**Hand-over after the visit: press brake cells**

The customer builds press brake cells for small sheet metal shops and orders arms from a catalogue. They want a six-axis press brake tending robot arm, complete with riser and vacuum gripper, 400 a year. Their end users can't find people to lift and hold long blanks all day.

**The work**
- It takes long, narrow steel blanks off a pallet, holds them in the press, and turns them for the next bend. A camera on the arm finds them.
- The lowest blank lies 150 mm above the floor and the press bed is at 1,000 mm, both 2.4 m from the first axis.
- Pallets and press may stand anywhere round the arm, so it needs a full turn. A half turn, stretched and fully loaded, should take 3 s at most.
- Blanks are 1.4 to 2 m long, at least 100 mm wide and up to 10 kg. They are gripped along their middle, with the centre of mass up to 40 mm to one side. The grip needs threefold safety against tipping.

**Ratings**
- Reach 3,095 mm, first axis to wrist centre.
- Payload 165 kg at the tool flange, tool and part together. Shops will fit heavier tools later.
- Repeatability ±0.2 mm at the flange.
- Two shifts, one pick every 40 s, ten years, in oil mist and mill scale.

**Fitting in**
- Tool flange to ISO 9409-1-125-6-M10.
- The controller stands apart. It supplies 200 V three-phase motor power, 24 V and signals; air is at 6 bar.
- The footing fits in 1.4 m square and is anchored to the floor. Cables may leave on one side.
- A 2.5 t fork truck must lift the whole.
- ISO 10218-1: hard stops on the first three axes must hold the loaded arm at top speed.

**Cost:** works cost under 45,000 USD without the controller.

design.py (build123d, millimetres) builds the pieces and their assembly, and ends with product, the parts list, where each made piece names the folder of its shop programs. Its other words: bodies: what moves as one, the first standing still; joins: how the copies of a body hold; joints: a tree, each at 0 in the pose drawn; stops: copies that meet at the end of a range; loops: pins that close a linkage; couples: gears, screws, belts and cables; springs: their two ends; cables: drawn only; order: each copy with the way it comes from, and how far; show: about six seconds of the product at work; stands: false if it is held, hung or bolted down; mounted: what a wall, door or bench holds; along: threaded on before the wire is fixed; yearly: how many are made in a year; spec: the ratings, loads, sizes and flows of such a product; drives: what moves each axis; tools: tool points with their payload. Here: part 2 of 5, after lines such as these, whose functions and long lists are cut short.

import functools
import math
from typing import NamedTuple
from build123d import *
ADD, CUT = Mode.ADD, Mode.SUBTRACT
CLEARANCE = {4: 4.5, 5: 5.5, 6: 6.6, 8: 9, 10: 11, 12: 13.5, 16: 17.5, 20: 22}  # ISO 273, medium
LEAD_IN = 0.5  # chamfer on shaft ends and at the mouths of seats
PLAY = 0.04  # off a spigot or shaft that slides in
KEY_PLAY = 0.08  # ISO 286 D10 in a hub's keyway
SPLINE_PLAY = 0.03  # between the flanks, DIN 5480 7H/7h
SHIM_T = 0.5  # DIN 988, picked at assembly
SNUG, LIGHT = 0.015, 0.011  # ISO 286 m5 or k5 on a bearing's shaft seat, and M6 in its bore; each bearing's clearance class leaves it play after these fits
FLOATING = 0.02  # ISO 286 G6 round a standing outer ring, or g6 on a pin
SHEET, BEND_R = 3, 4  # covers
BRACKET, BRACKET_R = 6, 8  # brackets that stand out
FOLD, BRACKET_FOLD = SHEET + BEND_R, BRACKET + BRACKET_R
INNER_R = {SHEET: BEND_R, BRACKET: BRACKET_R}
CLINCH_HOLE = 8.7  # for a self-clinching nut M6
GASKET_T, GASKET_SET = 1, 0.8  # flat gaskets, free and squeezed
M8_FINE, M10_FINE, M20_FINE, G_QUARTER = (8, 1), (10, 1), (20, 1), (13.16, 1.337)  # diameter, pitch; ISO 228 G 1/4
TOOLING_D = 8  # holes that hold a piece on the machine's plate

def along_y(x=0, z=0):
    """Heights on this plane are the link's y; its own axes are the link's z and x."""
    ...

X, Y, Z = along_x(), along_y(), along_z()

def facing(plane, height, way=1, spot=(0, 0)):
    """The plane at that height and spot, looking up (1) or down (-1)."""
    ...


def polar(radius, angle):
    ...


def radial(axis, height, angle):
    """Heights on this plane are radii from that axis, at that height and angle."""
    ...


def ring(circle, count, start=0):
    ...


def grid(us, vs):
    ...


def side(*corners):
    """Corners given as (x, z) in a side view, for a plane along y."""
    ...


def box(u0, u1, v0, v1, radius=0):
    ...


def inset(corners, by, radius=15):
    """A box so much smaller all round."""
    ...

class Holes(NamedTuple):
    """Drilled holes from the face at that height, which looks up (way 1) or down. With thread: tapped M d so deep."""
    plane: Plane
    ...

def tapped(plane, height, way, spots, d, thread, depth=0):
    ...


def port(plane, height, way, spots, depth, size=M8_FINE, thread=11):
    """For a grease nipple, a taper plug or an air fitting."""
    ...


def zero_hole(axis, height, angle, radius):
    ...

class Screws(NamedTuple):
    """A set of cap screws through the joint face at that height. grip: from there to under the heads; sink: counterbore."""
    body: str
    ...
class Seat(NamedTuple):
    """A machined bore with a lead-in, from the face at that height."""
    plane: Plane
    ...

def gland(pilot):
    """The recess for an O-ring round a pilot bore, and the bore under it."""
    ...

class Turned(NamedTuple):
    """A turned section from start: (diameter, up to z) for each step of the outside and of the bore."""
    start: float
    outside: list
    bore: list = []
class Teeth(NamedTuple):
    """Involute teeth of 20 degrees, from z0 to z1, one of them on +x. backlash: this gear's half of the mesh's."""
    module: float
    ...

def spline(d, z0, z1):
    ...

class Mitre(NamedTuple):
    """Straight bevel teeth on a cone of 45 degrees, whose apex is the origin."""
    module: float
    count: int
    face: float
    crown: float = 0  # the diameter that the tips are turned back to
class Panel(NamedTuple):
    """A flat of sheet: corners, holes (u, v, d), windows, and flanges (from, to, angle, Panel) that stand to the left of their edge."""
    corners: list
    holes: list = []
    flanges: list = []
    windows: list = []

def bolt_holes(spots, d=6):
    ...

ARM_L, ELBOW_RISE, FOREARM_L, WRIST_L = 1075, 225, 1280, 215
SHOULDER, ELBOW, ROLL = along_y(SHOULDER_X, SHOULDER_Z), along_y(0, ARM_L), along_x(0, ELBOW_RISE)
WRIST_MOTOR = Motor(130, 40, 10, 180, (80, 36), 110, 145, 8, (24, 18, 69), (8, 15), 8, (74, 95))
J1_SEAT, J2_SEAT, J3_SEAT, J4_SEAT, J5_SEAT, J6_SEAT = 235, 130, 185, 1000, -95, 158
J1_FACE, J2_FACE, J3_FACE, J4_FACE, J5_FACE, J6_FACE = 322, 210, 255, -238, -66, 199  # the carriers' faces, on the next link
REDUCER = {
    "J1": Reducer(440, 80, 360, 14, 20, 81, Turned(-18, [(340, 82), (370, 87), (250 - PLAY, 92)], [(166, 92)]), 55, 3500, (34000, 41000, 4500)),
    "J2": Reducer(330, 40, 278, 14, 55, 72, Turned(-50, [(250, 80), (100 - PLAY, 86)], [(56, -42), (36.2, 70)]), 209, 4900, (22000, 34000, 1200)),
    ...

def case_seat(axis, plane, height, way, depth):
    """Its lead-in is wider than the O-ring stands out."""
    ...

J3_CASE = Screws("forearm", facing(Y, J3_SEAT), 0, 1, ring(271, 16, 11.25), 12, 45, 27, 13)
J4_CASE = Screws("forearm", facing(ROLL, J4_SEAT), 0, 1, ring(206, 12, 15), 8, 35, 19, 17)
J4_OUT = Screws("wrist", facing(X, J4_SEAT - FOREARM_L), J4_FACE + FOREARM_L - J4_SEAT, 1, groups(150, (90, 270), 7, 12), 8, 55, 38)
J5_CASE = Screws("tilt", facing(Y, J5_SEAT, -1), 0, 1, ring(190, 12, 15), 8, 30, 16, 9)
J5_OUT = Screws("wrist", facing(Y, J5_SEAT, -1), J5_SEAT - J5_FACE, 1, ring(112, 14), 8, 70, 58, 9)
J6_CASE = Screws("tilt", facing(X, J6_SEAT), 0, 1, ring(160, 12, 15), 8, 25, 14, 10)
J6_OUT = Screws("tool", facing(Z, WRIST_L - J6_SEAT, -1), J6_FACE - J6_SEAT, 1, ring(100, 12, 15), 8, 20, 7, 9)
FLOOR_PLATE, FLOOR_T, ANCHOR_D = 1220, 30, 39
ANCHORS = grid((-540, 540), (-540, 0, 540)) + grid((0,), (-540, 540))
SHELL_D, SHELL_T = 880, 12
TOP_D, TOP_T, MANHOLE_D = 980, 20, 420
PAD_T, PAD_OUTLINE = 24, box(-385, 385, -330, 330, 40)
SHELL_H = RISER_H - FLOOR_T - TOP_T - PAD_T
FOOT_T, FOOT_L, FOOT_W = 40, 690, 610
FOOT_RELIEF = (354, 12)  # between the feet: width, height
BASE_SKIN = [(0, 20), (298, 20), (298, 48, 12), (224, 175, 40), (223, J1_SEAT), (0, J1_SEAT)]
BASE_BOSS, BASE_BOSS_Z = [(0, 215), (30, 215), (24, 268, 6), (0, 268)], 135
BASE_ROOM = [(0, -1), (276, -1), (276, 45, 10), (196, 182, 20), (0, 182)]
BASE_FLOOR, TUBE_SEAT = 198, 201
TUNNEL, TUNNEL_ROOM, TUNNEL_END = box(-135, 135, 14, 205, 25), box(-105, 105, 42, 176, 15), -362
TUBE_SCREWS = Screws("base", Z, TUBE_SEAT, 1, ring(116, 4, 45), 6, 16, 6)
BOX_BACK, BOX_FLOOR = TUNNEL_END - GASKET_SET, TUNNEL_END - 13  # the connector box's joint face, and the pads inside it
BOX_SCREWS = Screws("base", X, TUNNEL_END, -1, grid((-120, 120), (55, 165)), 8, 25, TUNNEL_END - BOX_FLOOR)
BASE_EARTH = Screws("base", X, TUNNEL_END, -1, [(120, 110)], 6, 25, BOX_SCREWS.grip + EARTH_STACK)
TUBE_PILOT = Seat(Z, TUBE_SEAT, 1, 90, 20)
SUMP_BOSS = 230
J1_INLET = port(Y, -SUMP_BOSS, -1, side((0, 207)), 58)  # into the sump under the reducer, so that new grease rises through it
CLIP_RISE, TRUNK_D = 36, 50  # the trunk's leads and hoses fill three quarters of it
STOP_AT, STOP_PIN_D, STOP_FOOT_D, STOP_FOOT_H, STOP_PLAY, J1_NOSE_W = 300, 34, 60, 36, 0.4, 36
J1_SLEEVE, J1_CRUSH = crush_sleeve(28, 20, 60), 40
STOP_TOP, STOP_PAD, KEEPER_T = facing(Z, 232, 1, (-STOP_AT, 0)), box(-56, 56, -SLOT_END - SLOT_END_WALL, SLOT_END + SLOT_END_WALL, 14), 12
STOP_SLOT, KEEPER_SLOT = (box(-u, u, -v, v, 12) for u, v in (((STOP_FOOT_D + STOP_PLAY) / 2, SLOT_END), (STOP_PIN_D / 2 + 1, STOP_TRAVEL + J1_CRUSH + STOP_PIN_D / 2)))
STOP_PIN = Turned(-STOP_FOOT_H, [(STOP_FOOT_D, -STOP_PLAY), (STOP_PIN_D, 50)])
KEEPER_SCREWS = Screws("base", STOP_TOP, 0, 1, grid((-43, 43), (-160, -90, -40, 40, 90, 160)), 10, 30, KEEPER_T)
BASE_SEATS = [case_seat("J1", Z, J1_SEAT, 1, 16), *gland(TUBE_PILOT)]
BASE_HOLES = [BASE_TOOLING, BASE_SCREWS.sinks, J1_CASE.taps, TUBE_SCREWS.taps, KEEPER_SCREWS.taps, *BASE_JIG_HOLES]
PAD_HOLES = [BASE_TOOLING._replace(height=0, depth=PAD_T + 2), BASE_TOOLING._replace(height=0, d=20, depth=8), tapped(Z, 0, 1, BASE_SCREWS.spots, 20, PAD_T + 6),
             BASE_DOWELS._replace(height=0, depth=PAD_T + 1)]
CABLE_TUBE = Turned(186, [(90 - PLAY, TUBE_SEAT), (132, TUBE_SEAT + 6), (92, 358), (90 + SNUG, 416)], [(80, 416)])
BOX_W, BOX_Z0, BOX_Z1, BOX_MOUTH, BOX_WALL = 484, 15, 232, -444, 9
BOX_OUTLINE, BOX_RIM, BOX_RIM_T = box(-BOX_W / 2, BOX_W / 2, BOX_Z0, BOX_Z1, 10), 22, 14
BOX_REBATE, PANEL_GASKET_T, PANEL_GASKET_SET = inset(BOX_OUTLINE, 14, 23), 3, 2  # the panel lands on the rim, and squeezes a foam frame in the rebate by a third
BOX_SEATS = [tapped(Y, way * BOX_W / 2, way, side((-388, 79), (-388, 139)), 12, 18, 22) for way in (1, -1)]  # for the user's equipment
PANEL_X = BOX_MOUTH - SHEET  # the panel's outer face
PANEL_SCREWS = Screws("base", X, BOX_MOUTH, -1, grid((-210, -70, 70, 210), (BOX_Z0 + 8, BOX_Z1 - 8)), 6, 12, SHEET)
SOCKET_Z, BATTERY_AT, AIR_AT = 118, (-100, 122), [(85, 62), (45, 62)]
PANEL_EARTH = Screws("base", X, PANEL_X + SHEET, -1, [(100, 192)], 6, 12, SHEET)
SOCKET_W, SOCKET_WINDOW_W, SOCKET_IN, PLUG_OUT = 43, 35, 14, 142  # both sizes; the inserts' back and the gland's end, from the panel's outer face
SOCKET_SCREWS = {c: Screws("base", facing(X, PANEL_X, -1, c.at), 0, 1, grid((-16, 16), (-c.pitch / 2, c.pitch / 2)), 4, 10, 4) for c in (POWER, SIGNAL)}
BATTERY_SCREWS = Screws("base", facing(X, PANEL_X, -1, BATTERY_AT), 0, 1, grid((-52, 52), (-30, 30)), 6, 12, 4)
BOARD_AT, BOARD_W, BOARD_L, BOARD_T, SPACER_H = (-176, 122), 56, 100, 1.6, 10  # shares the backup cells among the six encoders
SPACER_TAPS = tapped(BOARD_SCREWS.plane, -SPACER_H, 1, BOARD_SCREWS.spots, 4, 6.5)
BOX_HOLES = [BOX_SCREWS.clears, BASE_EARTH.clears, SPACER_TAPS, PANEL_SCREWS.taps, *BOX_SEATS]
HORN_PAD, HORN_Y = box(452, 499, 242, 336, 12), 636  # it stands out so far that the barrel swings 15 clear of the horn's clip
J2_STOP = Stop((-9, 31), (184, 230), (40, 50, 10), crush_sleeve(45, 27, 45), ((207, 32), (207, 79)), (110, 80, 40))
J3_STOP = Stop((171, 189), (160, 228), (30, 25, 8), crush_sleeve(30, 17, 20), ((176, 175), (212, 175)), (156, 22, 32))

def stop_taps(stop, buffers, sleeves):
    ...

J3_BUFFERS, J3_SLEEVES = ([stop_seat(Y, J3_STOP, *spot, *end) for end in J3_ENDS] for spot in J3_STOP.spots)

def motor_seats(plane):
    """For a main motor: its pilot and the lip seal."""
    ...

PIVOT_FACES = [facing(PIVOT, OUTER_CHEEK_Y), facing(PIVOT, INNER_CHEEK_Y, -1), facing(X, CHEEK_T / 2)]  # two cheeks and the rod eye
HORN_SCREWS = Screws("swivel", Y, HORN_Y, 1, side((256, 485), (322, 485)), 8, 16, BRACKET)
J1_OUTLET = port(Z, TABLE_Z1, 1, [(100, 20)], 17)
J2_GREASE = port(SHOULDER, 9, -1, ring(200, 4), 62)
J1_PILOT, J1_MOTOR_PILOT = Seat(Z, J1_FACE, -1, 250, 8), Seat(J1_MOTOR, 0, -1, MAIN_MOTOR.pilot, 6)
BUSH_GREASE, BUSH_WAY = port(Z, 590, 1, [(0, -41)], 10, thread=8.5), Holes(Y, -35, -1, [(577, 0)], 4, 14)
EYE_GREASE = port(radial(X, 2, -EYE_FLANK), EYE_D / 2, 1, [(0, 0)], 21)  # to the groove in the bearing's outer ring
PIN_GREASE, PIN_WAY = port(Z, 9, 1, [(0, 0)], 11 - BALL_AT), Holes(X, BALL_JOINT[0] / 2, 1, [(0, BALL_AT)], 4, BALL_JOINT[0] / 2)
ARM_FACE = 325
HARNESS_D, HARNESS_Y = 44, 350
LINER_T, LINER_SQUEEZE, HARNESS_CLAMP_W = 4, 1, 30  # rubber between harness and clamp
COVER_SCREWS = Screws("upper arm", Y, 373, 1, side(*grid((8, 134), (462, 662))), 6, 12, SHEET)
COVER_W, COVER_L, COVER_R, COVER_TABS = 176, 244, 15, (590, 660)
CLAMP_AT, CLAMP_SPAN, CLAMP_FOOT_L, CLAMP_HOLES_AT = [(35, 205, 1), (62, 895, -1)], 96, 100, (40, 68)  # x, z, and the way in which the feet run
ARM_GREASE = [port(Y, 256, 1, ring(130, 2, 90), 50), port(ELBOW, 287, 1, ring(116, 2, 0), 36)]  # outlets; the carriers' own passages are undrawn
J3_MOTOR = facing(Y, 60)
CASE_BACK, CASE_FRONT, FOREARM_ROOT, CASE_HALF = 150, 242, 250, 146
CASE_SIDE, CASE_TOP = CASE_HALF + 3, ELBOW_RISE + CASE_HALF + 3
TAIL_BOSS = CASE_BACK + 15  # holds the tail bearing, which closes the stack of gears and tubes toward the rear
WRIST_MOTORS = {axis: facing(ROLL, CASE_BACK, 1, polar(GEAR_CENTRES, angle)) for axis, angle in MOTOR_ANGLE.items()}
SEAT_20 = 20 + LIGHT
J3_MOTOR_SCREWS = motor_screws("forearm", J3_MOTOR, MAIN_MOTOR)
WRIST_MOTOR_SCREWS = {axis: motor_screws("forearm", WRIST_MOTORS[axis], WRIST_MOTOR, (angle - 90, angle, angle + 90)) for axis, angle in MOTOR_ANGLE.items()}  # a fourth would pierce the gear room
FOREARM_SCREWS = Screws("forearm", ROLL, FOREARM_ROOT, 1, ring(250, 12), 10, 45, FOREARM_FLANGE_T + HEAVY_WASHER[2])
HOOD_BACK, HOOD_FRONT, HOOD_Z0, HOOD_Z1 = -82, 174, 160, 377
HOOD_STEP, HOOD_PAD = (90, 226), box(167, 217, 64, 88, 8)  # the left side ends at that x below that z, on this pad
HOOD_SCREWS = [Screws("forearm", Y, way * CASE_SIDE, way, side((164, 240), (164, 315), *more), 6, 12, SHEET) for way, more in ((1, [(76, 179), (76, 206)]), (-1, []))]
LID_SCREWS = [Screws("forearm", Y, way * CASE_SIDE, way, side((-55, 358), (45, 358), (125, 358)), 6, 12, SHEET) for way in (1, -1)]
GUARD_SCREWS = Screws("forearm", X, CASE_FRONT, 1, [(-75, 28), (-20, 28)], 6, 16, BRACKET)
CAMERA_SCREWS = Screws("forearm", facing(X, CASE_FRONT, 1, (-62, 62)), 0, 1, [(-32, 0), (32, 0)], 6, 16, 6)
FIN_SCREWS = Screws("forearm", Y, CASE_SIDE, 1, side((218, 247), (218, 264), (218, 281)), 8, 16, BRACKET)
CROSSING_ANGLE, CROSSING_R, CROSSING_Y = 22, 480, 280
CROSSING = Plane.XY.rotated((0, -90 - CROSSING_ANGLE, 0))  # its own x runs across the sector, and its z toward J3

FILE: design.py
CLIP_SCREWS = [Screws("swivel", Y, HORN_Y, 1, side((335, 605)), 8, 16, BRACKET), Screws("forearm", CROSSING, CLIP_RISE - CROSSING_R, 1, [(0, CROSSING_Y)], 8, 16, BRACKET)]
CLIP_THREAD = Holes(Z, 0, -1, [(0, 0)], 8, 12.5, 12, flat=True)
CLIP_TURNS = (45, 90)  # the harness's way through the clips on horn and fin
TIES = {"swivel": [(417, 603, 652, 1, 0.1, 0.2), (485, 605, 648, 1, 0, -0.3), (606, 574, 570, 1, -0.7, -0.7), (717, 482, 555, 1, -0.9, 0.2)],
        "forearm": [(211, 594, 68, 1, 0.1, 0.5), (331, 546, 181, 0.75, -1, 0.8)]}  # place and way of the harness
SLEEVING_ENDS = (275, 593, 545, 1, 0.25, 1), (381, 464, 206, 0.5, -1, 0)
FIN_CLIP = [(*CROSSING.from_local_coords((0, CROSSING_Y + way * 10, -CROSSING_R)), 0, -1, 0) for way in (1, -1)]
HOSE_BRACKET_SCREWS = Screws("forearm", Z, CASE_TOP, 1, grid((163, 230), (-22, 22)), 10, 20, BRACKET)
J3_GREASE = port(Y, 64, -1, ring(200, 4), 62)
GEAR_GREASE = port(Y, -CASE_HALF, -1, side((196, ELBOW_RISE), (196, 293)), 46)
ELBOW_TOOLING = Holes(X, CASE_BACK, -1, [(-126, 78), (-62, 62), (0, 76), (56, 76)], TOOLING_D, 96)
WRIST_MOTOR_TAPS = [s.taps._replace(thread=15, depth=19) for s in WRIST_MOTOR_SCREWS.values()]
ROOT_PILOT, WRIST_PILOTS = Seat(ROLL, FOREARM_ROOT, 1, 150, 8), [Seat(plane, 0, -1, WRIST_MOTOR.pilot, 5.5) for plane in WRIST_MOTORS.values()]
TAIL_SEATS = [Seat(ROLL, TAIL_BOSS, 1, 32, 7.5, 0), Seat(ROLL, TAIL_BOSS - 7.5, 1, 27, 0.5, 0)]
ELBOW_SEATS = [case_seat("J3", Y, J3_SEAT, 1, 16), *motor_seats(J3_MOTOR), *TAIL_SEATS, *[seat for pilot in (ROOT_PILOT, *WRIST_PILOTS) for seat in gland(pilot)]]
ELBOW_JIG_HOLES = [GEAR_GREASE, *stop_taps(J3_STOP, J3_BUFFERS, J3_SLEEVES), zero_hole(Y, 170, 270, 150),
                   *[s.taps for s in (*HOOD_SCREWS, GUARD_SCREWS, CAMERA_SCREWS, FIN_SCREWS, HOSE_BRACKET_SCREWS)]]
ELBOW_HOLES = [ELBOW_TOOLING, J3_GREASE, *WRIST_MOTOR_TAPS, J3_CASE.taps, J3_MOTOR_SCREWS.taps, FOREARM_SCREWS.taps, *ELBOW_JIG_HOLES]

# ---------------------------------------------------------------- forearm

BULKHEAD_X = 960  # its seal closes the J4 reducer's grease room
FOREARM_SECTION = [(54, 244), (75 - PLAY / 2 - LEAD_IN, 244), (75 - PLAY / 2, 244 + LEAD_IN), (75 - PLAY / 2, FOREARM_ROOT), (138, FOREARM_ROOT), (138, 274), (111, 274), (111, 277), (105, 277, 4),
                   (77.5, 385, 250), (77.5, 925, 70), (115, 975, 14), (115, J4_SEAT), (88, J4_SEAT), (88, BULKHEAD_X, 4), (39, BULKHEAD_X), (39, 944), (65.5, 944, 10),
                   (65.5, 385, 240), (85, 302, 8), (38, 302), (38, 272), (54, 272)]
PAD_XS, PAD_HOLES_Y, FOREARM_PAD_TOP = (422.5, 592.5, 762.5), (-22.5, 22.5), ELBOW_RISE + 90
BAND_X0, BAND_X1, BAND_HALF, BAND_Z0 = 560, 795, 84, 142
BAND_SCREWS = Screws("forearm", Z, FOREARM_PAD_TOP, 1, grid(PAD_XS[1:], PAD_HOLES_Y), 10, 16, SHEET)
FOREARM_TOOLING = [Holes(ROLL, FOREARM_ROOT, -1, ring(246, 6, 15), d, depth) for d, depth in ((TOOLING_D, 28), (20, 8))]
FOREARM_SEATS = [case_seat("J4", ROLL, J4_SEAT, 1, 12), Seat(ROLL, BULKHEAD_X, 1, 90, 10), Seat(ROLL, 272, -1, 90 - SNUG, 14), Seat(ROLL, 286, -1, 85, 11)]
J4_GREASE = [port(radial(ROLL, 969, angle), 116, 1, [(0, 0)], 32) for angle in (120, 240)]  # inlet and drain
J4_ZERO_ANGLE = 25
FOREARM_JIG_HOLES = [*J4_GREASE, zero_hole(ROLL, 991, J4_ZERO_ANGLE, 115)]
FOREARM_HOLES = [*FOREARM_TOOLING, FOREARM_SCREWS.clears._replace(height=FOREARM_ROOT, way=-1), J4_CASE.taps, *FOREARM_JIG_HOLES, BAND_SCREWS._replace(spots=grid(PAD_XS, PAD_HOLES_Y)).taps]

# ---------------------------------------------------------------- wrist

NECK_WAY, NECK_END = 75, -20  # bored for the mitre gear to pass; its mouth is the front bearing's shoulder
NECK_SKIN = [(0, J4_FACE), (97.5, J4_FACE), (97.5, -200, 7), (60, -200, 5), (57, -118, 60), (45.5, -78, 40), (45.5, NECK_END), (0, NECK_END)]
NECK_ROOM = [(0, J4_FACE), (37, J4_FACE), (37, -211), (43, -202), (43, -127), (34.5, -115), (34.5, NECK_END), (0, NECK_END)]
KNUCKLE_SKIN = [(0, J5_FACE), (66, J5_FACE), (66, -41, 4), (54, -39, 4), (54, 62, 10), (0, 62)]
KNUCKLE_ROOM = [(0, J5_FACE), (39.5, J5_FACE), (39.5, -56), (44, -50), (44, 40, 4), (0, 40)]
J4_PILOT, J5_PILOT, SLEEVE_D = Seat(X, J4_FACE, -1, 85 - LIGHT, 24), Seat(Y, J5_FACE, -1, 85 - SNUG, 16), 57
WRIST_SEATS = [Seat(X, -100, -1, NECK_WAY, 100 + NECK_END, 0), Seat(X, -214, -1, 80 - LIGHT, 114), Seat(Y, 62, 1, SLEEVE_D, 23, 0.3), *gland(J4_PILOT), *gland(J5_PILOT)]
WRIST_GREASE = port(Y, -59, -1, side((-160, 0)), 19)  # the inlet; the grease passes the open bearings to the outlet in the tilting housing
WRIST_JIG_HOLES = [WRIST_GREASE, *[zero_hole(X, -221, way * J4_ZERO_ANGLE, 97.5) for way in (1, -1)], zero_hole(Y, 46, 0, 54)]
WRIST_HOLES = [J4_OUT.clears._replace(height=J4_OUT.height, way=-1), J5_OUT.taps, *WRIST_JIG_HOLES]

LARGE_MITRE, SMALL_MITRE = Mitre(4, 18, 11, NECK_WAY - 2), Mitre(4, 13, 10)
MITRE_ADDENDUM, MITRE_DEDENDUM, MITRE_BACKLASH = 0.85, 1.25, 0.04  # modules, modules, mm a gear
SIDE_BACKLASH = 0.2  # both seats are bored in one set-up. With the hubs bonded, 1.3 minutes of arc are lost at J6, and 0.5 at J5
SIDE_TEETH = Teeth(2, 50, 90, 102, SIDE_BACKLASH / 2)
CROSS_X = SIDE_TEETH.module * SIDE_TEETH.count  # from J5 to the second cross shaft
CROSS = along_y(CROSS_X, 0)
HOLLOW_MITRE = Turned(31, [(56, 100 - SHIM_T), (50 + LIGHT, 117), (49, 214), (45 + LIGHT, 233), (42.5, 234.85), (45 + LIGHT, 238), (35.4, 252), (40, 280)],
                      [(37 - LIGHT, 49), (33, 85), (32, 96), (27, 280)])
INPUT_MITRE = Turned(21.5, [(25, 40 - SHIM_T), (SEAT_20, 49), (19, 50.3), (SEAT_20, 85.7), (19, 87), (SEAT_20, 95), (15.4, 106), (20, 125)])
INPUT_MITRE_SPLINE, STEADY_AT = spline(20, 106, 125), 87  # the second bearing, 46 behind the first
MITRE_SHAFT = Turned(21.5, [(25, 40 - SHIM_T), (SEAT_20, 75), (15.4, 86), (20, 102), (19, 103.3), (20, 105)])
J5_MITRE, J6_MITRE = Turned(31, [(44, 50)], [(21, 50)]), Turned(21.5, [(32, 40)], [(16, 40)])
HOLLOW_MITRE_SPLINE, MITRE_SHAFT_SPLINE, J5_MITRE_SPLINE, J6_MITRE_SPLINE = spline(40, 252, 280), spline(20, 86, 105), spline(25, 31, 50), spline(20, 21.5, 40)
SIDE_GEAR, SIDE_SPLINE = Turned(75, [(25, 77), (32, SIDE_TEETH.z0), (104, SIDE_TEETH.z1)], [(16, SIDE_TEETH.z1)]), spline(20, 75, 102)
MITRE_BEARINGS = [(40,), (40, 66), (40, 66)]  # on the input shaft and the two cross shafts
# The sleeve is ISO 286 s6 between its bearings, which closes the lower seat by 0.014 at most. The outer rings still slide, and the shaft draws them onto their shoulders.
SLEEVE = Turned(40, [(55, 49), (SLEEVE_D + 0.07, 62), (60 + SNUG, 86), (65, 89)], [(37 + FLOATING, 49), (33, 66), (37 + FLOATING, 89)])
SLEEVE_PULLER = tapped(Z, 89, 1, ring(49, 3), 6, 9)
# The first cross shaft's sleeve is also the trunnion for the fork's gear arm, and is screwed down on the wrist body under the fork bearing
FORK_BEARING, FORK_SEAL = (80, 100, 10), (80, 95, 8)  # bore, outside, width
FORK_TRUNNION = SLEEVE._replace(outside=[*SLEEVE.outside[:2], (FORK_BEARING[0] + SNUG, SLEEVE.outside[2][1]), (85, SLEEVE.outside[3][1])])
FORK_TRUNNION_SCREWS = Screws("wrist", Y, SLEEVE.outside[1][1], 1, ring(67, 6, 30), 5, 30, 21.5, 5.5)

FORK_IN, GEAR_FLOOR, FORK_OUT, GEAR_ARM_HALF = 64, 86, 106, 68  # the gear arm
GEAR_ARM = side((-GEAR_ARM_HALF, -GEAR_ARM_HALF, 62), (-GEAR_ARM_HALF, GEAR_ARM_HALF, 62), (J6_SEAT, GEAR_ARM_HALF), (J6_SEAT, -GEAR_ARM_HALF))
REDUCER_ARM = side((0, -104), (0, 104), (60, 104, 100), (J6_SEAT, 72), (J6_SEAT, -72), (60, -104, 100))
NOSE_PLATE = [(-91, -72, 20), (-45, -91, 60), (45, -91, 60), (100, -68, 10), (100, 68, 10), (45, 91, 60), (-45, 91, 60), (-91, 72, 20)]
SIDE_COVER, SIDE_COVER_T = side((-67, -67, 61), (-67, 67, 61), (J6_SEAT - 2, 67, 16), (J6_SEAT - 2, -67, 16)), 6
GASKET_WINDOW = side((-46, -48, 46), (-46, 48, 46), (146, 48, 46), (146, -48, 46))
SIDE_COVER_SCREWS = Screws("tilt", Y, FORK_OUT, 1, side(*[(x, way * z) for x, z in ((-55, 27), (22, 58), (70, 57), (142, 50)) for way in (1, -1)]), 6, 16, GASKET_SET + SIDE_COVER_T)
ROUND_COVER = [(108.5, 25), (109, 25.5), (109, 30.5), (108.5, 31), (94, 31), (94, 57, 12), (70, 57)], [(81, 25), (80, 26), (80, 48)]  # outside, inside
ROUND_COVER_SCREWS = Screws("tilt", J5_CASE.plane, 25, 1, ring(202, 4), 6, 16, 6)
TILT_SEATS = [case_seat("J6", X, J6_SEAT, 1, 11), case_seat("J5", Y, J5_SEAT, -1, 28), Seat(Y, FORK_OUT, 1, 107, FORK_OUT - GEAR_FLOOR),
              Seat(CROSS, FORK_OUT, 1, 107, FORK_OUT - GEAR_FLOOR), Seat(CROSS, GEAR_FLOOR, 1, 60, 25), Seat(CROSS, 61, 1, SLEEVE_D, 23),
              Seat(Y, GEAR_FLOOR, 1, FORK_BEARING[1], 10.5), Seat(Y, GEAR_FLOOR - 10.5, 1, FORK_SEAL[1], 8.5)]  # the fork bearing floats in its seat; its seal has one of its own
TILT_GREASE = port(Z, 35, 1, [(CROSS_X, -8)], 14)
TILT_TOOLING = Holes(Y, J5_SEAT, -1, [polar(95, angle) for angle in (30, 150, 240, 300)], TOOLING_D, 30)
TILT_JIG_HOLES = [TILT_GREASE, zero_hole(Y, 75, 0, 68), zero_hole(X, 147, 180, 91)]
TILT_HOLES = [TILT_TOOLING, J5_CASE.taps, J6_CASE.taps, SIDE_COVER_SCREWS.taps, *TILT_JIG_HOLES]
SIDE_COVER_PORTS = port(Y, FORK_OUT + SIDE_COVER_SCREWS.grip, 1, side((-21, 16), (111, 16)), 10, thread=8)

TOOL_FLANGE = Turned(41, [(160 - PLAY, 57)], [(50, 49), (80, 57)])  # ISO 9409-1-125-6-M10
ADAPTER_SCREWS = Screws("tool", J6_OUT.plane, 57, 1, ring(125, 6), 10, 25, 12)
FLANGE_PIN = Holes(Z, 57, 1, [polar(62.5, 30)], 10, 19, reamed=True)
TOOL_FLANGE_HOLES = [J6_OUT.own.clears, J6_OUT.own.sinks, tapped(Z, 57, 1, ADAPTER_SCREWS.spots, 10, 19), FLANGE_PIN, zero_hole(Z, 49, 270, 80)]

# ---------------------------------------------------------------- hose pack

HOSE_D, HOSE_BORE, CLAMP_RISE, CLAMP_D, CLAMP_W, CLAMP_FOOT = 80, 66, 100, 116, 40, 64
# The conduit is gripped behind the hood and on the tool, and slides in the two guides between. The wrist draws it out of its loop, against the return spring.
BRACKET_TOP, GUIDE_BORE, LOOP_R, PAY_OUT = 448, 84, 150, 300
OUTRIGGER = box(-2 * LOOP_R - 30, 0, 168, 262, 10)
OUTRIGGER_SCREWS = Screws("forearm", X, HOOD_BACK, -1, grid((-125, -15), (183, 247)), 6, 16, BRACKET)
HOSE_CLAMPS = [("forearm", Plane((HOOD_BACK - BRACKET, -2 * LOOP_R, 215), (0, 0, 1), (-1, 0, 0))), ("forearm", facing(Z, BRACKET_TOP, 1, (84, 0))),
               ("forearm", facing(Z, FOREARM_PAD_TOP + SHEET, 1, (675, 0))), ("tool", Plane((-185, -30, 45), (0, 0, 1), (0, 1, 0)))]
HOSE_CLAMP_SCREWS = [Screws(body, plane, 0, 1, ring(CLAMP_FOOT, 2), 6, length, 6) for (body, plane), length in zip(HOSE_CLAMPS, (12, 12, 16, 12))]
CLAMP_CAP_SCREWS = [Screws(body, plane, CLAMP_RISE, 1, ring(CLAMP_D + 14, 2, 90), 6, 20, 8) for body, plane in HOSE_CLAMPS]
OUTRIGGER_HOLES = [OUTRIGGER_SCREWS.clears, HOSE_CLAMP_SCREWS[0].taps]
GRIPPED, FIRST_GUIDE, SECOND_GUIDE = (plane.from_local_coords((0, 0, CLAMP_RISE)) for _, plane in HOSE_CLAMPS[:3])
LOOP_Z = GRIPPED.Z - (CLAMP_W + PAY_OUT) / 2  # each leg of the loop gives half of what is paid out
ARCH_R, CONDUIT_END = 243, 1137  # from its end it bends aside for the tool
RETURN_WIRE, RETURN_D, RETURN_TURNS, RETURN_FREE, COLLAR_Z = 5, 89, 28, 800, 170
PROTECTOR_XS, PROTECTOR_Z = (809, 903, 1003, 1115), SECOND_GUIDE.Z
VALVE_SCREWS = Screws("forearm", facing(Z, CASE_TOP + BRACKET, 1, (278, -5)), 0, 1, grid((0,), (-32, 32)), 6, 12, 5)
JUNCTION_SCREWS = Screws("forearm", facing(Z, CASE_TOP, 1, (362, 0)), 0, 1, grid((-25, 25), (0,)), 6, 16, BRACKET)

# ---------------------------------------------------------------- gripper

PINNED_PLAY = 0.1  # of the adapter's two pilots, so that each goes in together with its dowel
ADAPTER = Turned(52, [(80 - PINNED_PLAY, 57), (160, 69), (102, 172), (64 - PINNED_PLAY, 176)], [(56, 176)])  # in the J6 reducer's coordinates, like the flange

TOOL_PLATE_TOP, TOOL_PLATE_T, TOOL_PLATE = -115, 15, box(-212, 115, -120, 120, 20)
BEAM, BEAM_L, BEAM_X, BEAM_TOP = 100, 1150, 60, TOOL_PLATE_TOP - TOOL_PLATE_T
SLOT_PITCH, SLOT_MOUTH, SLOT_LIP, SLOT_W, SLOT_DEPTH, BEAM_CORE = 50, 10, 4, 20, 12, 68
SLOTS_X = (BEAM_X - SLOT_PITCH / 2, BEAM_X + SLOT_PITCH / 2)
TOOL_PLATE_SCREWS = Screws("tool", J6_OUT.plane, 172, 1, ring(80, 6, 30), 8, 20, 6.5, 8.5)
BEAM_SCREWS = Screws("tool", Z, BEAM_TOP, 1, grid(SLOTS_X, (-100, 100)), 8, 25, TOOL_PLATE_T)
BAR_X, BAR_W, BAR_H, BAR_L, BAR_TOP, BAR_YS = 210, 40, 46, 370, -222, (-425, 0, 425)
GALLERY_D, GALLERY_Z = 8.5, -32  # below the bar's top
STAY_W, STAY_T, STAY_X0, STAY_PITCH = 50, 20, 10, 240
STAY_YS = [y + way * STAY_PITCH / 2 for y in BAR_YS for way in (-1, 1)]
STAY_Z = BEAM_TOP - BEAM - STAY_T / 2
STAY_SCREWS = Screws("tool", Z, BEAM_TOP - BEAM, -1, grid(SLOTS_X, STAY_YS), 8, 30, STAY_T)
BAR_SCREWS = Screws("tool", X, BAR_X - BAR_W / 2, 1, [(y + dy, STAY_Z) for y in STAY_YS for dy in (-13, 13)], 8, 55, BAR_W)
CUP_YS = (-155, -55, 55, 155)
FITTING_H = 24
SENSOR_YS = (-212.5, 212.5)
SENSOR_SCREWS = Screws("tool", X, BEAM_X + BEAM / 2, 1, grid(SENSOR_YS, (BEAM_TOP - 75,)), 8, 20, 10)
EJECTOR_SCREWS = Screws("tool", facing(Z, TOOL_PLATE_TOP, 1, (-135, -76)), 0, 1, grid((-46, 46), (0,)), 6, 12, 5)
POST_SCREWS = Screws("tool", Z, TOOL_PLATE_TOP, 1, [(-199, -8), (-171, -8)], 6, 16, BRACKET)
TOOL_PLATE_PILOT, TOOL_PLATE_PIN = Seat(Z, TOOL_PLATE_TOP, 1, 64, 5), Holes(Z, 172, 1, [(40, 0)], 10, 11, reamed=True)
ADAPTER_HOLES = [ADAPTER_SCREWS.own.clears._replace(height=57, way=-1), FLANGE_PIN._replace(way=-1, depth=15), TOOL_PLATE_SCREWS.own.taps, TOOL_PLATE_PIN]
TOOL_PLATE_HOLES = [BEAM_SCREWS.clears, *[tapped(s.plane, s.height, 1, s.spots, 6, TOOL_PLATE_T + 2) for s in (EJECTOR_SCREWS, POST_SCREWS)],
                    TOOL_PLATE_PIN._replace(height=TOOL_PLATE_TOP, depth=TOOL_PLATE_T + 2), TOOL_PLATE_SCREWS.clears, TOOL_PLATE_SCREWS.sinks]
STAY_HOLES = [Holes(Z, STAY_T / 2, 1, grid(SLOTS_X, (0,)), CLEARANCE[8], STAY_T + 1), BAR_SCREWS._replace(spots=grid((-13, 13), (0,))).taps]
BAR_HOLES = [BAR_SCREWS._replace(height=-BAR_W / 2, spots=[(way * STAY_PITCH / 2 + dy, STAY_Z - BAR_TOP) for way in (1, -1) for dy in (-13, 13)]).clears,
             port(Z, 0, 1, [(0, 0)], -GALLERY_Z, G_QUARTER), port(Z, -BAR_H, -1, grid((0,), CUP_YS), BAR_H + GALLERY_Z + 2, G_QUARTER, 12),
             *[port(Y, way * BAR_L / 2, way, [(GALLERY_Z, 0)], 15, M10_FINE) for way in (1, -1)]]

GREASE_PORTS = [("base", J1_INLET, 1), ("swivel", J1_OUTLET, 0), ("swivel", J2_GREASE, 1), ("upper arm", ARM_GREASE[0], 0), ("upper arm", ARM_GREASE[1], 0),
                *[("swivel", PIN_GREASE._replace(plane=plane), 1) for plane in PIVOT_FACES[:2]], ("balancer", BUSH_GREASE, 1), ("balancer rod", EYE_GREASE, 1),
                ("forearm", J3_GREASE, 1), ("forearm", GEAR_GREASE, 1), ("forearm", J4_GREASE[0], 1), ("forearm", J4_GREASE[1], 0),
                ("wrist", WRIST_GREASE, 1), ("tilt", TILT_GREASE, 0), ("tilt", SIDE_COVER_PORTS, 0)]  # so many take a nipple, and the rest a plug
SEALED_PILOTS = [("base", TUBE_PILOT), ("swivel", J1_PILOT), ("swivel", J1_MOTOR_PILOT), ("forearm", ROOT_PILOT), *[("forearm", pilot) for pilot in WRIST_PILOTS], ("wrist", J4_PILOT), ("wrist", J5_PILOT)]
GLAND_SIZES = sorted({round(pilot.d) for _, pilot in SEALED_PILOTS})
CLINCHED = {"Connector panel": [BATTERY_SCREWS], "Hood lid": LID_SCREWS, "Motor hood": [OUTRIGGER_SCREWS], "Forearm band": HOSE_CLAMP_SCREWS[2:3]}
BEARINGS = {"6818": (90, 115, 13), "NA6910": (50, 72, 40), "6913": (65, 90, 13), "6912": (60, 85, 13), "6908": (40, 62, 12),
            "6209": (45, 85, 19), "6010": (50, 80, 16), "6904": (20, 37, 9), "6816": FORK_BEARING, "6804": (20, 32, 7)}
CIRCLIPS = {20: (19, 1.2, 2.6, 4), 25: (23.9, 1.2, 3, 4.4), 45: (42.5, 1.75, 4.7, 6.7), 65: (62, 2.5, 6.3, 7.8)}  # DIN 471: groove, thickness, width, lugs
LIP_SEALS = {"Tube seal": (90, 110, 12), "Input seal": (55, 80, 8), "Forearm seal": (70, 85, 8), "J4 input seal": (70, 90, 10), "J5 tube seal": (45, 55, 7), "J6 tube seal": (25, 35, 7),
             "Fork seal": FORK_SEAL, "Rod eye seal": (50, 62, 5)}  # DIN 3760
SHIMS = {20: 28, 40: 50, 50: 62}  # DIN 988: bore, outside

# ---------------------------------------------------------------- catalogue units

RING_TERMINAL_HOLE = 6.4  # hole in the ring
RING_TERMINAL_B = 12  # ring's outer diameter
RING_TERMINAL_T = 1  # ring thickness
RING_TERMINAL_F = 13  # from the stud's axis to the sleeve
RING_TERMINAL_H = 13.5  # sleeve length
RING_TERMINAL_BARREL = 5.6  # barrel's outer diameter; its bore is BARREL - 2 T
RING_TERMINAL_BARRELL = 6.2  # barrel length
RING_TERMINAL_SLEEVE = 6.7  # sleeve diameter before crimping

VACUUM_CUP_D = 60  # lip diameter, free
VACUUM_CUP_H = 18  # height of the rubber
VACUUM_CUP_NECK = 7.5  # height of the neck
VACUUM_CUP_WALL = 3.5  # wall thickness at the neck
VACUUM_CUP_POST = 11  # diameter of the spigot that holds the cup
VACUUM_CUP_BARB = 0.95  # how far the barb that keeps the cup on stands out of the spigot
VACUUM_CUP_CAVITY = 5  # depth of the hollow
VACUUM_CUP_N = 8  # stop pads in the hollow
VACUUM_CUP_DT = 13.16  # thread diameter, major
VACUUM_CUP_PITCH = 1.337  # thread pitch
VACUUM_CUP_LT = 9.5  # thread length
VACUUM_CUP_HEX = 17  # width across flats
VACUUM_CUP_HEX_H = 6  # height of the hexagon
VACUUM_CUP_BORE = 6  # suction bore

GREASE_NIPPLE_D = 8  # thread, major diameter
GREASE_NIPPLE_DEEP = 5.5  # length of the thread
GREASE_NIPPLE_AF = 9  # hexagon, across flats
GREASE_NIPPLE_BODY = 3  # height of the hexagon
GREASE_NIPPLE_ANGLE = 0  # the head's lean from the thread's axis
GREASE_NIPPLE_Z = 3  # height at which the head's axis leaves the thread's
GREASE_NIPPLE_OUT = 0  # along the head's axis to its foot
GREASE_NIPPLE_HEAD = 6.5  # diameter of the head's bead, which the coupler grips

# ---------------------------------------------------------------- sheet pieces: the plane of the first flat, and the flats


def strip(length, width, holes=(), flanges=(), radius=0):
    return Panel([(0, 0), (length, 0), (length, width, radius), (0, width, radius)], list(holes), list(flanges))


def tap_holes(spots, centre=(0, 0), d=6):
    return [(centre[0] + u, centre[1] + v, d) for u, v in spots]


def nut_holes(spots, centre=(0, 0)):
    return tap_holes(spots, centre, CLINCH_HOLE)


def connector_panel_flats():
    taps = [hole for c, s in SOCKET_SCREWS.items() for hole in tap_holes(s.spots, c.at, s.d)]
    holes = taps + nut_holes(BATTERY_SCREWS.spots, BATTERY_AT) + bolt_holes(PANEL_EARTH.spots + PANEL_SCREWS.spots) + [(*spot, 20.5) for spot in AIR_AT]
    windows = [*[(c.at, SOCKET_WINDOW_W, c.window, 2) for c in SOCKET_SCREWS], (BATTERY_AT, 80, 80, 4)]
    return facing(X, PANEL_X), Panel(BOX_OUTLINE, holes, [], [box(u - wide / 2, u + wide / 2, v - high / 2, v + high / 2, radius) for (u, v), wide, high, radius in windows])


def harness_horn_flats():
    root, tip = side((308, 622), (370, 679))
    corners = side((241, 473, 6), (336, 473, 6), (360, 520, 80), (423, 607, 6)) + [tip, root] + side((260, 545, 120))
    return facing(Y, HORN_Y), Panel(corners, bolt_holes(HORN_SCREWS.spots + CLIP_SCREWS[0].spots, 8), [(tip, root, -90, strip(math.dist(root, tip), 42, radius=6))]), BRACKET


def harness_cover_flats():
    (z0, x0), (z1, x1) = COVER_SCREWS.spots[0], COVER_SCREWS.spots[-1]
    u0, u1, v0, v1 = (z0 + z1 - COVER_L) / 2, (z0 + z1 + COVER_L) / 2, (x0 + x1 - COVER_W) / 2 + FOLD, (x0 + x1 + COVER_W) / 2 - FOLD
    a, b = COVER_TABS
    tab = strip(b - a, 32, radius=8)
    return facing(Y, COVER_SCREWS.height), Panel(box(u0, u1, v0, v1, COVER_R), bolt_holes(COVER_SCREWS.spots), [((a, v1), (b, v1), -90, tab), ((b, v0), (a, v0), -90, tab)])


def harness_clamp_flats():
    squeezed = HARNESS_D / 2 + LINER_T - LINER_SQUEEZE
    half, wide, high = squeezed - BEND_R, HARNESS_CLAMP_W, HARNESS_Y + squeezed - ARM_FACE
    leg_l, out = high - BEND_R - FOLD, CLAMP_SPAN / 2 - half - FOLD - BEND_R
    foot = [(-wide / 2, 0, 0), (wide / 2, 0, 0), (wide / 2, 5, 0), (CLAMP_FOOT_L - wide / 2, 5, 5), (CLAMP_FOOT_L - wide / 2, out + 11, 5), (-wide / 2, out + 11, 5)]
    feet = [Panel([(wide / 2 + way * u, v, r) for u, v, r in foot[::way]], bolt_holes([(wide / 2 + way * at, out) for at in CLAMP_HOLES_AT])) for way in (1, -1)]
    left, right = (strip(wide, leg_l, flanges=[((0, leg_l), (wide, leg_l), 90, panel)]) for panel in feet)
    return facing(Z, high), Panel(box(-wide / 2, wide / 2, -half, half), [], [((-wide / 2, half), (wide / 2, half), -90, left), ((wide / 2, -half), (-wide / 2, -half), -90, right)])


def motor_hood_flats():
    u, high, deep = CASE_SIDE - BEND_R, HOOD_Z1 - HOOD_Z0, HOOD_FRONT - HOOD_BACK - FOLD
    left, right = ([(z, x - HOOD_BACK - FOLD) for z, x in s.spots + LID_SCREWS[0].spots] for s in HOOD_SCREWS)
    short, step = HOOD_STEP[0] - HOOD_BACK - FOLD, HOOD_Z1 - HOOD_STEP[1]
    stepped = [(0, 0), (high, 0), (high, short, 8), (step, short, 8), (step, deep, 8), (0, deep, 8)]
    return facing(X, HOOD_BACK), Panel(box(-u, u, HOOD_Z0, HOOD_Z1), nut_holes(OUTRIGGER_SCREWS.spots), [
        ((u, HOOD_Z1), (u, HOOD_Z0), 90, Panel(stepped, bolt_holes([(HOOD_Z1 - z, out) for z, out in left]))),
        ((-u, HOOD_Z0), (-u, HOOD_Z1), 90, strip(high, deep, bolt_holes([(z - HOOD_Z0, out) for z, out in right]), radius=8))])


def hood_lid_flats():
    x0, x1, v = HOOD_BACK + FOLD, CASE_BACK - 12, CASE_SIDE - FOLD
    screws = [(x, HOOD_Z1 - FOLD - z) for z, x in LID_SCREWS[0].spots]
    return facing(Z, HOOD_Z1 - SHEET), Panel(box(x0, x1, -v, v), [], [
        ((x0, v), (x1, v), -90, strip(x1 - x0, 26, nut_holes([(x - x0, out) for x, out in screws]), radius=5)),
        ((x1, -v), (x0, -v), -90, strip(x1 - x0, 26, nut_holes([(x1 - x, out) for x, out in screws]), radius=5))])


def motor_guard_flats():
    y0, y1, low, slant = -215, -4, 6, 180
    floor, cheek = strip(y1 - y0, 90, radius=15), Panel([(0, 0), (slant, 0), (slant - 40, 72, 10), (70, 72, 10)])
    return facing(X, CASE_FRONT), Panel([(y0, low), (y1, low), (y1, 42, 5), (y0, 42, 15)], bolt_holes(GUARD_SCREWS.spots), [
        ((y1, low), (y0, low), -40, strip(y1 - y0, slant, flanges=[((0, slant), (y1 - y0, slant), -50, floor), ((0, 0), (0, slant), -90, cheek)]))]), BRACKET


def harness_fin_flats():
    half, neck, shank, out = 15, 14, 50, CROSSING_Y - CASE_SIDE - BRACKET_FOLD
    ends = [CROSSING.from_local_coords((way * half, 0, CLIP_SCREWS[1].height + BRACKET_FOLD + inward)) for way, inward in ((1, neck), (1, 0), (-1, 0), (-1, shank))]
    throat, front, back, heel = side(*[(end.X, end.Z) for end in ends])
    corners = side((204, 236, 5), (204, 292, 5), (262, 282, 20), (325, 266, 5), (356, 224, 20)) + [(*throat, 8), front, back, (*heel, 10)] + side((300, 236, 20))
    return facing(Y, CASE_SIDE), Panel(corners, bolt_holes(FIN_SCREWS.spots, 8), [(back, front, 90, strip(2 * half, out + half, bolt_holes([(half, out)], 8), radius=8))]), BRACKET


def hose_bracket_flats():
    half, rise = 50, BRACKET_TOP - CASE_TOP - 2 * BRACKET_FOLD
    out = CASE_BACK - BRACKET_FOLD - BRACKET_R - HOSE_CLAMPS[1][1].origin.X
    shelf = strip(2 * half, out + 46, tap_holes(ring(CLAMP_FOOT, 2, 90), (half, out)), radius=15)
    holes = bolt_holes(HOSE_BRACKET_SCREWS.spots, 10) + tap_holes(VALVE_SCREWS.spots, tuple(VALVE_SCREWS.plane.origin)) + bolt_holes([(JUNCTION_SCREWS.plane.origin.X + u, v) for u, v in JUNCTION_SCREWS.spots])
    return facing(Z, CASE_TOP), Panel([(CASE_BACK, -half), (404, -half, 10), (404, half, 10), (CASE_BACK, half)], holes, [
        ((CASE_BACK, -half), (CASE_BACK, half), 90, strip(2 * half, rise, flanges=[((0, rise), (2 * half, rise), -90, shelf)]))]), BRACKET


def forearm_band_flats():
    v, skirt = BAND_HALF - FOLD, strip(BAND_X1 - BAND_X0, FOREARM_PAD_TOP - BEND_R - BAND_Z0, [(*spot, 7) for spot in grid((45, 190), (35, 145))], radius=6)
    holes = bolt_holes(BAND_SCREWS.spots, 10) + nut_holes(ring(CLAMP_FOOT, 2), tuple(HOSE_CLAMPS[2][1].origin))
    return facing(Z, FOREARM_PAD_TOP), Panel(box(BAND_X0, BAND_X1, -v, v), holes, [((BAND_X0, v), (BAND_X1, v), -90, skirt), ((BAND_X1, -v), (BAND_X0, -v), -90, skirt)])


def hose_post_flats():
    (x, y, z), half = HOSE_CLAMPS[3][1].origin, 25
    up, edge = z - TOOL_PLATE_TOP - BRACKET_FOLD, y + BRACKET_R
    return facing(Z, TOOL_PLATE_TOP), Panel([(x - half, edge), (x + half, edge), (x + half, edge + 32, 6), (x - half, edge + 32, 6)], bolt_holes(POST_SCREWS.spots), [
        ((x + half, edge), (x - half, edge), 90, strip(2 * half, up + 42, tap_holes(ring(CLAMP_FOOT, 2, 90), (half, up)), radius=6))]), BRACKET


# ---------------------------------------------------------------- features, for use inside BuildPart

def trace(corners):
    """The lines (a, b) and arcs (a, middle, b) round corners (u, v) or (u, v, radius)."""
    turns = []
    for before, corner, after in zip([corners[-1], *corners], corners, [*corners[1:], corners[0]]):
        at, radius = Vector(*corner[:2]), corner[2] if len(corner) > 2 else 0
        if not radius:
            turns.append((at,))
            continue
        a, b = (Vector(*before[:2]) - at).normalized(), (Vector(*after[:2]) - at).normalized()
        half = math.acos(a.dot(b)) / 2
        turns.append((at + a * radius / math.tan(half), at + (a + b).normalized() * radius * (1 / math.sin(half) - 1), at + b * radius / math.tan(half)))
    runs = []
    for turn, following in zip(turns, [*turns[1:], turns[0]]):
        runs += [turn] * (len(turn) == 3) + [(turn[-1], following[0])] * ((turn[-1] - following[0]).length > 1e-6)
    return runs


def wire_along(runs):
    return Wire([Edge.make_line(*run) if len(run) == 2 else Edge.make_three_point_arc(*run) for run in runs])


def outline(corners):
    return wire_along(trace(corners))


def slab(plane, corners, z0, z1, mode=ADD, edge=0):
    """An outline extruded between two heights; edge rounds both rims."""
    solid = Solid.extrude(Face(outline(corners)), (0, 0, z1 - z0))
    if edge:
        solid = solid.fillet(edge, [e for e in solid.edges() if e.bounding_box().size.Z < 1e-3])
    add(facing(plane, z0) * solid, mode=mode)


def boss(plane, d, z0, z1, mode=ADD, spots=((0, 0),)):
    add([Solid.make_cylinder(d / 2, z1 - z0, facing(plane, z0, 1, spot)) for spot in spots], mode=mode)


def spun(section):
    return Solid.revolve(Plane.XZ * Face(outline(section)), 360, Axis.Z)


def spin(plane, section, mode=ADD):
    """A section of corners (radius, height) revolved about the plane's normal."""
    add(plane * spun(section), mode=mode)


def flowing(plane, rows):
    """A loft through rounded rectangles: rows of height, u from, to, v from, to, corner radius."""
    return Solid.make_loft([facing(plane, row[0]) * outline(box(*row[1:])) for row in rows])


def drill(*sets):
    tools = {False: [], True: []}
    for h in sets:
        r = h.core / 2
        mouth = [(h.d / 2, 0.5), (h.d / 2, -h.thread), (r, -h.thread)] if h.thread else [(r, 0.5)]
        hole = spun([(0, 0.5), *mouth, (r, -h.depth), (0, -h.depth - 0.6 * r * (not h.flat))])
        tools[h.flat] += [facing(h.plane, h.height, h.way, spot) * hole for spot in h.spots]
    for batch in filter(None, tools.values()):
        add(batch, mode=CUT)


def bore(*seats):
    for s in seats:
        spin(facing(s.plane, s.height, s.way), [(0, 0), *[(s.d / 2 + s.lead, 0)] * bool(s.lead), (s.d / 2, -s.lead), (s.d / 2, -s.depth), (0, -s.depth)], CUT)


def contour(start, steps, sign, ends=(True, True)):
    """Corners (radius, z) of a stepped outside (sign 1) or bore (-1), with a lead-in on each edge that is seen from an end."""
    corners, sizes = [], [sign * d / 2 for d, _ in steps]
    for k, (d, end) in enumerate(steps):
        r, begin, long = d / 2, steps[k - 1][1] if k else start, end - (steps[k - 1][1] if k else start) > 3 * LEAD_IN
        first, last = (long and free and all(sizes[k] > size + 1.5 * LEAD_IN for size in others) for others, free in zip((sizes[:k], sizes[k + 1:]), ends))
        corners += [(r - sign * LEAD_IN, begin), (r, begin + LEAD_IN)] if first else [(r, begin)]
        corners += [(r, end - LEAD_IN), (r - sign * LEAD_IN, end)] if last else [(r, end)]
    return corners


def contours(t):
    return contour(t.start, t.outside, 1), contour(t.start, t.bore, -1, (True, bool(t.bore) and t.bore[-1][1] == t.outside[-1][1]))


def mitre_contours(m, t):
    """The same for a mitre gear: toe, tip and back cones, then its hub."""
    pitch = m.module * m.count / 2
    toe, tip, root = 1 - m.face / (pitch * math.sqrt(2)), MITRE_ADDENDUM * m.module / math.sqrt(2), MITRE_DEDENDUM * m.module / math.sqrt(2) + 1.5
    heel = [(m.crown / 2, m.crown / 2 * (pitch - tip) / (pitch + tip)), (m.crown / 2, 2 * pitch - m.crown / 2)] if m.crown else [(pitch + tip, pitch - tip)]
    head = [(2 * toe * pitch - t.start, t.start), (toe * (pitch + tip), toe * (pitch - tip)), *heel, (pitch - root, pitch + root)]
    return head + contour(pitch + root, t.outside, 1, (False, True)), contour(t.start, t.bore, -1)


def turn(outside, inside):
    blind = not inside or inside[-1][1] < outside[-1][1]
    axis = [(0, outside[-1][1]), (0, (inside[-1] if inside else outside[0])[1])] * blind
    spin(Z, outside + axis + inside[::-1])


def half_tooth(module, count, backlash, radius):
    """Half the angle, in degrees, that an involute tooth fills at that radius."""
    pressure, pitch = math.radians(20), module * count / 2
    here = math.acos(min(1, pitch * math.cos(pressure) / radius))
    return math.degrees((math.pi * module / 2 - backlash) / (2 * pitch) + math.tan(pressure) - pressure - math.tan(here) + here)


def flank_radii(t, root, tip):
    """Root, foot of the involute, middle and tip."""
    foot = t.module * t.count / 2 * math.cos(math.radians(20))
    foot = foot if foot - root > 0.2 else root
    return root, foot, (foot + tip) / 2, tip


def hob(t):
    pitch = t.module * t.count / 2
    root, foot, _, tip = radii = flank_radii(t, pitch - 1.25 * t.module, pitch + 1.05 * t.module)
    left, right = ([Vector(*polar(r, way * (180 / t.count - half_tooth(t.module, t.count, t.backlash, r)))) for r in radii] for way in (1, -1))
    edges = [Edge.make_three_point_arc(*flank[1:]) for flank in (left, right)] + [Edge.make_line(left[0], right[0])]
    edges += [Edge.make_three_point_arc(left[3], (tip + 0.3, 0), right[3])] + [Edge.make_line(*flank[:2]) for flank in (left, right) if foot > root]
    gap = Solid.extrude(Face(Wire.combine(edges)[0]), (0, 0, t.z1 - t.z0))
    add([Pos(0, 0, t.z0) * Rot(0, 0, (k + 0.5) * 360 / t.count) * gap for k in range(t.count)], mode=CUT)


def spline_socket(t):
    """The lines (a, b) and arcs (a, middle, b) round the broach for a splined shaft."""
    pitch = t.module * t.count / 2
    flank = [(r, half_tooth(t.module, t.count, t.backlash - SPLINE_PLAY, r)) for r in flank_radii(t, pitch - 1.25 * t.module, pitch + 1.05 * t.module)]
    runs = []
    for k in range(t.count):
        up, down, following = ([Vector(*polar(r, 360 * n / t.count + way * half)) for r, half in flank[::-way]] for n, way in ((k, -1), (k, 1), (k + 1, -1)))
        runs += [up[:2], up[1:], [up[3], down[0]], down[:3], down[2:], [down[3], following[0]]]
    return [run for run in runs if (run[0] - run[-1]).length > 1e-6]


def broach(t):
    add(Pos(0, 0, t.z0) * Solid.extrude(Face(wire_along(spline_socket(t))), (0, 0, t.z1 - t.z0)), mode=CUT)


def keyway(motor, z0, z1):
    half = (motor.key[0] + KEY_PLAY) / 2
    slab(Z, box(0, motor.key[1] + 0.3, -half, half), z0, z1, CUT)


def mitre_flank(m, above):
    """Half the gap's width and its height in the heel's section, about so far above the pitch cone: a spherical involute."""
    length, base = m.module * m.count / math.sqrt(2), math.asin(math.cos(math.radians(20)) / math.sqrt(2))

    def unrolled(cone):
        return math.acos(math.cos(cone) / math.cos(base)) / math.sin(base) - math.acos(math.tan(base) / math.tan(cone)) if cone > base else 0

    cone = math.pi / 4 + math.atan(above / length)
    turned = (math.pi / 2 + MITRE_BACKLASH / m.module) / m.count + unrolled(cone) - unrolled(math.pi / 4)
    x, y, z = math.sin(cone) * math.cos(turned), math.sin(cone) * math.sin(turned), math.cos(cone)
    return length * math.sqrt(2) * y / (x + z), length * (x - z) / (x + z)


def mitre_gap(m, part=1):
    """A tooth gap's section at that part of the cone's length: left flank, round root, right flank."""
    foot, top = -0.75 * m.module, (MITRE_ADDENDUM + 0.3) * m.module
    flank = [mitre_flank(m, foot + (top - foot) * (k / 7) ** 1.3) for k in range(8)]
    left, right = ([on_cone(m, way * across, above, part) for across, above in flank] for way in (1, -1))
    return [Edge.make_spline(left[::-1]), Edge.make_three_point_arc(left[0], on_cone(m, 0, -MITRE_DEDENDUM * m.module, part), right[0]), Edge.make_spline(right)]


def on_cone(m, across, above, part=1):
    """That point of the heel's section, moved toward the apex to that part of the cone's length."""
    pitch = m.module * m.count / 2
    return Vector(pitch + above / math.sqrt(2), across, pitch - above / math.sqrt(2)) * part


def cut_mitre(m):
    def gap(part):
        arcs = mitre_gap(m, part)
        return Wire([*arcs, Edge.make_line(arcs[2] @ 1, arcs[0] @ 0)])
    tool = Solid.make_loft([gap(0.68), gap(1.08)], ruled=True)
    add([Rot(0, 0, (k + 0.5) * 360 / m.count) * tool for k in range(m.count)], mode=CUT)


def meshing(teeth, turned, toward, mate_teeth, back):
    """How far the mate is turned to mesh with a gear that is turned so. toward, back: where each sees the other."""
    return (back - 180 / mate_teeth + (toward - turned) * teeth / mate_teeth) % (360 / mate_teeth)


def bend_edge(a, b):
    return Plane((*a, 0), Vector(*b) - Vector(*a), (0, 0, 1)).location


def bend_centre(angle, t):
    return Pos(0, 0, t + INNER_R[t] if angle > 0 else -INNER_R[t])


def past_bend(plane, a, b, angle, t):
    return Plane(plane.location * bend_edge(a, b) * bend_centre(angle, t) * Rot(angle, 0, 0) * bend_centre(angle, t).inverse())


def fold(plane, panel, t=SHEET):
    slab(plane, panel.corners, 0, t)
    for window in panel.windows:
        slab(plane, window, 0, t, CUT)
    for u, v, d in panel.holes:
        boss(plane, d, 0, t, CUT, [(u, v)])
    for a, b, angle, flange in panel.flanges:
        section = Plane.XZ * Face(outline(box(0, math.dist(a, b), 0, t)))
        add(plane.location * bend_edge(a, b) * Solid.revolve(section, abs(angle), Axis(bend_centre(angle, t).position, (angle, 0, 0))))
        fold(past_bend(plane, a, b, angle, t), flange, t)


def stop_lug(axis, stop, angle, way, y0, y1):
    (root, root_t, tip_t), tip, face = stop.lug, stop.radii[1] + 3, stop.buffer[1]
    slab(Plane(axis.location * Rot(0, 0, angle)), [(root, way * face), (tip, way * face, 3), (tip, way * (face + tip_t), 10), (root, way * (face + root_t))], y0, y1)


def stop_dog(axis, stop, y0, y1):
    sweep = [stop.dog[0] + (stop.dog[1] - stop.dog[0]) * k / 3 for k in range(4)]
    slab(axis, [polar(stop.radii[1], a) for a in sweep] + [polar(stop.radii[0], a) for a in sweep[::-1]], y0, y1)


def turned_piece(section, *holes):
    with BuildPart() as piece:
        turn(*contours(section))
        drill(*holes)
    return piece.part


def sheet_piece(flats):
    with BuildPart() as piece:
        fold(*flats)
    return piece.part


def machined(casting, seats, holes):
    with BuildPart() as piece:
        add(casting)
        bore(*seats)
        drill(*holes)
    return piece.part


# ---------------------------------------------------------------- riser

def make_floor_plate():
    with BuildPart() as plate:
        with BuildSketch():
            RectangleRounded(FLOOR_PLATE, FLOOR_PLATE, 40)
            Circle(MANHOLE_D / 2, mode=CUT)
            with Locations(*ANCHORS):
                Circle(ANCHOR_D / 2, mode=CUT)
        extrude(amount=FLOOR_T)
    return plate.part


def make_riser_shell():
    with BuildPart() as shell:
        with BuildSketch():
            Circle(SHELL_D / 2)
            Circle(SHELL_D / 2 - SHELL_T, mode=CUT)
        extrude(amount=SHELL_H)
    return shell.part


def make_riser_top():
    with BuildPart() as top:
        with BuildSketch():
            Circle(TOP_D / 2)
            Circle(MANHOLE_D / 2, mode=CUT)
        extrude(amount=TOP_T)
    return top.part


def make_mounting_plate():
    with BuildPart() as plate:
        slab(Z, PAD_OUTLINE, -PAD_T, 0)
        boss(Z, MANHOLE_D + 60, -PAD_T, 0, CUT)
        drill(*PAD_HOLES)
    return plate.part

# ---------------------------------------------------------------- base and swivel

@functools.cache
def base_casting():
    with BuildPart() as base:
        slab(Z, box(-FOOT_L / 2, FOOT_L / 2, -FOOT_W / 2, FOOT_W / 2, 60), 0, FOOT_T)
        spin(Z, BASE_SKIN)
        slab(X, TUNNEL, TUNNEL_END, -150)
        for way in (1, -1):
            spin(facing(along_y(0, BASE_BOSS_Z), 0, way), BASE_BOSS)
        slab(STOP_TOP, STOP_PAD, -STOP_FOOT_H - 26, 0)
        boss(Y, 24, -SUMP_BOSS, -210, spots=J1_INLET.spots)
        spin(Z, BASE_ROOM, CUT)
        slab(X, TUNNEL_ROOM, TUNNEL_END, -150, CUT)
        slab(Y, box(-20, FOOT_RELIEF[1], -FOOT_RELIEF[0] / 2, FOOT_RELIEF[0] / 2, 8), -FOOT_W, FOOT_W, CUT)
        boss(Z, REDUCER["J1"].spigot - 6, BASE_FLOOR, J1_SEAT, CUT)
        boss(Z, 140, BASE_FLOOR - 1, TUBE_SEAT)
    return base.part


def make_base():
    with BuildPart() as base:
        add(machined(base_casting(), BASE_SEATS, BASE_HOLES))
        slab(STOP_TOP, STOP_SLOT, -STOP_FOOT_H, 0, CUT)
    return base.part


def make_stop_pin():
    return turned_piece(STOP_PIN)


def make_j1_crush_sleeve():
    return turned_piece(J1_SLEEVE)


def make_j2_crush_sleeve():
    return turned_piece(J2_STOP.sleeve)


def make_j3_crush_sleeve():
    return turned_piece(J3_STOP.sleeve)


def make_stop_keeper():
    with BuildPart() as keeper:
        slab(Z, STOP_PAD, 0, KEEPER_T)
        slab(Z, KEEPER_SLOT, 0, KEEPER_T, CUT)
        drill(KEEPER_SCREWS.own.clears)
    return keeper.part


def make_cable_tube():
    return turned_piece(CABLE_TUBE, TUBE_SCREWS.clears._replace(height=TUBE_SEAT, way=-1))


@functools.cache
def box_casting():
    with BuildPart() as shell:
        slab(X, BOX_OUTLINE, BOX_MOUTH, BOX_BACK)
        slab(X, inset(BOX_OUTLINE, BOX_WALL, 8), BOX_MOUTH + BOX_RIM_T, BOX_BACK - BOX_WALL, CUT, edge=4)
        slab(X, inset(BOX_OUTLINE, BOX_RIM), BOX_MOUTH, BOX_MOUTH + BOX_RIM_T, CUT)
        boss(X, 14, BOX_MOUTH, BOX_MOUTH + BOX_RIM_T + 8, spots=PANEL_SCREWS.spots)
        boss(X, 22, BOX_FLOOR, BOX_BACK, spots=BOX_SCREWS.spots + BASE_EARTH.spots)
        boss(SPACER_TAPS.plane, 12, -SPACER_H - BOX_WALL, -SPACER_H, spots=SPACER_TAPS.spots)
        for seats in BOX_SEATS:
            boss(Y, 28, *sorted((seats.height - seats.way * 30, seats.height)), spots=seats.spots)
        slab(X, TUNNEL_ROOM, BOX_FLOOR, BOX_BACK, CUT)
    return shell.part


def make_connector_box():
    with BuildPart() as shell:
        add(machined(box_casting(), [], BOX_HOLES))
        slab(X, BOX_REBATE, BOX_MOUTH, BOX_MOUTH + PANEL_GASKET_SET, CUT)
    return shell.part


def gasket(rim, window, thick, *screw_sets):
    with BuildPart() as sheet:
        slab(Z, rim, 0, thick)
        slab(Z, window, 0, thick, CUT)
        for s in screw_sets:
            boss(Z, CLEARANCE[s.d], 0, thick, CUT, s.spots)
    return sheet.part
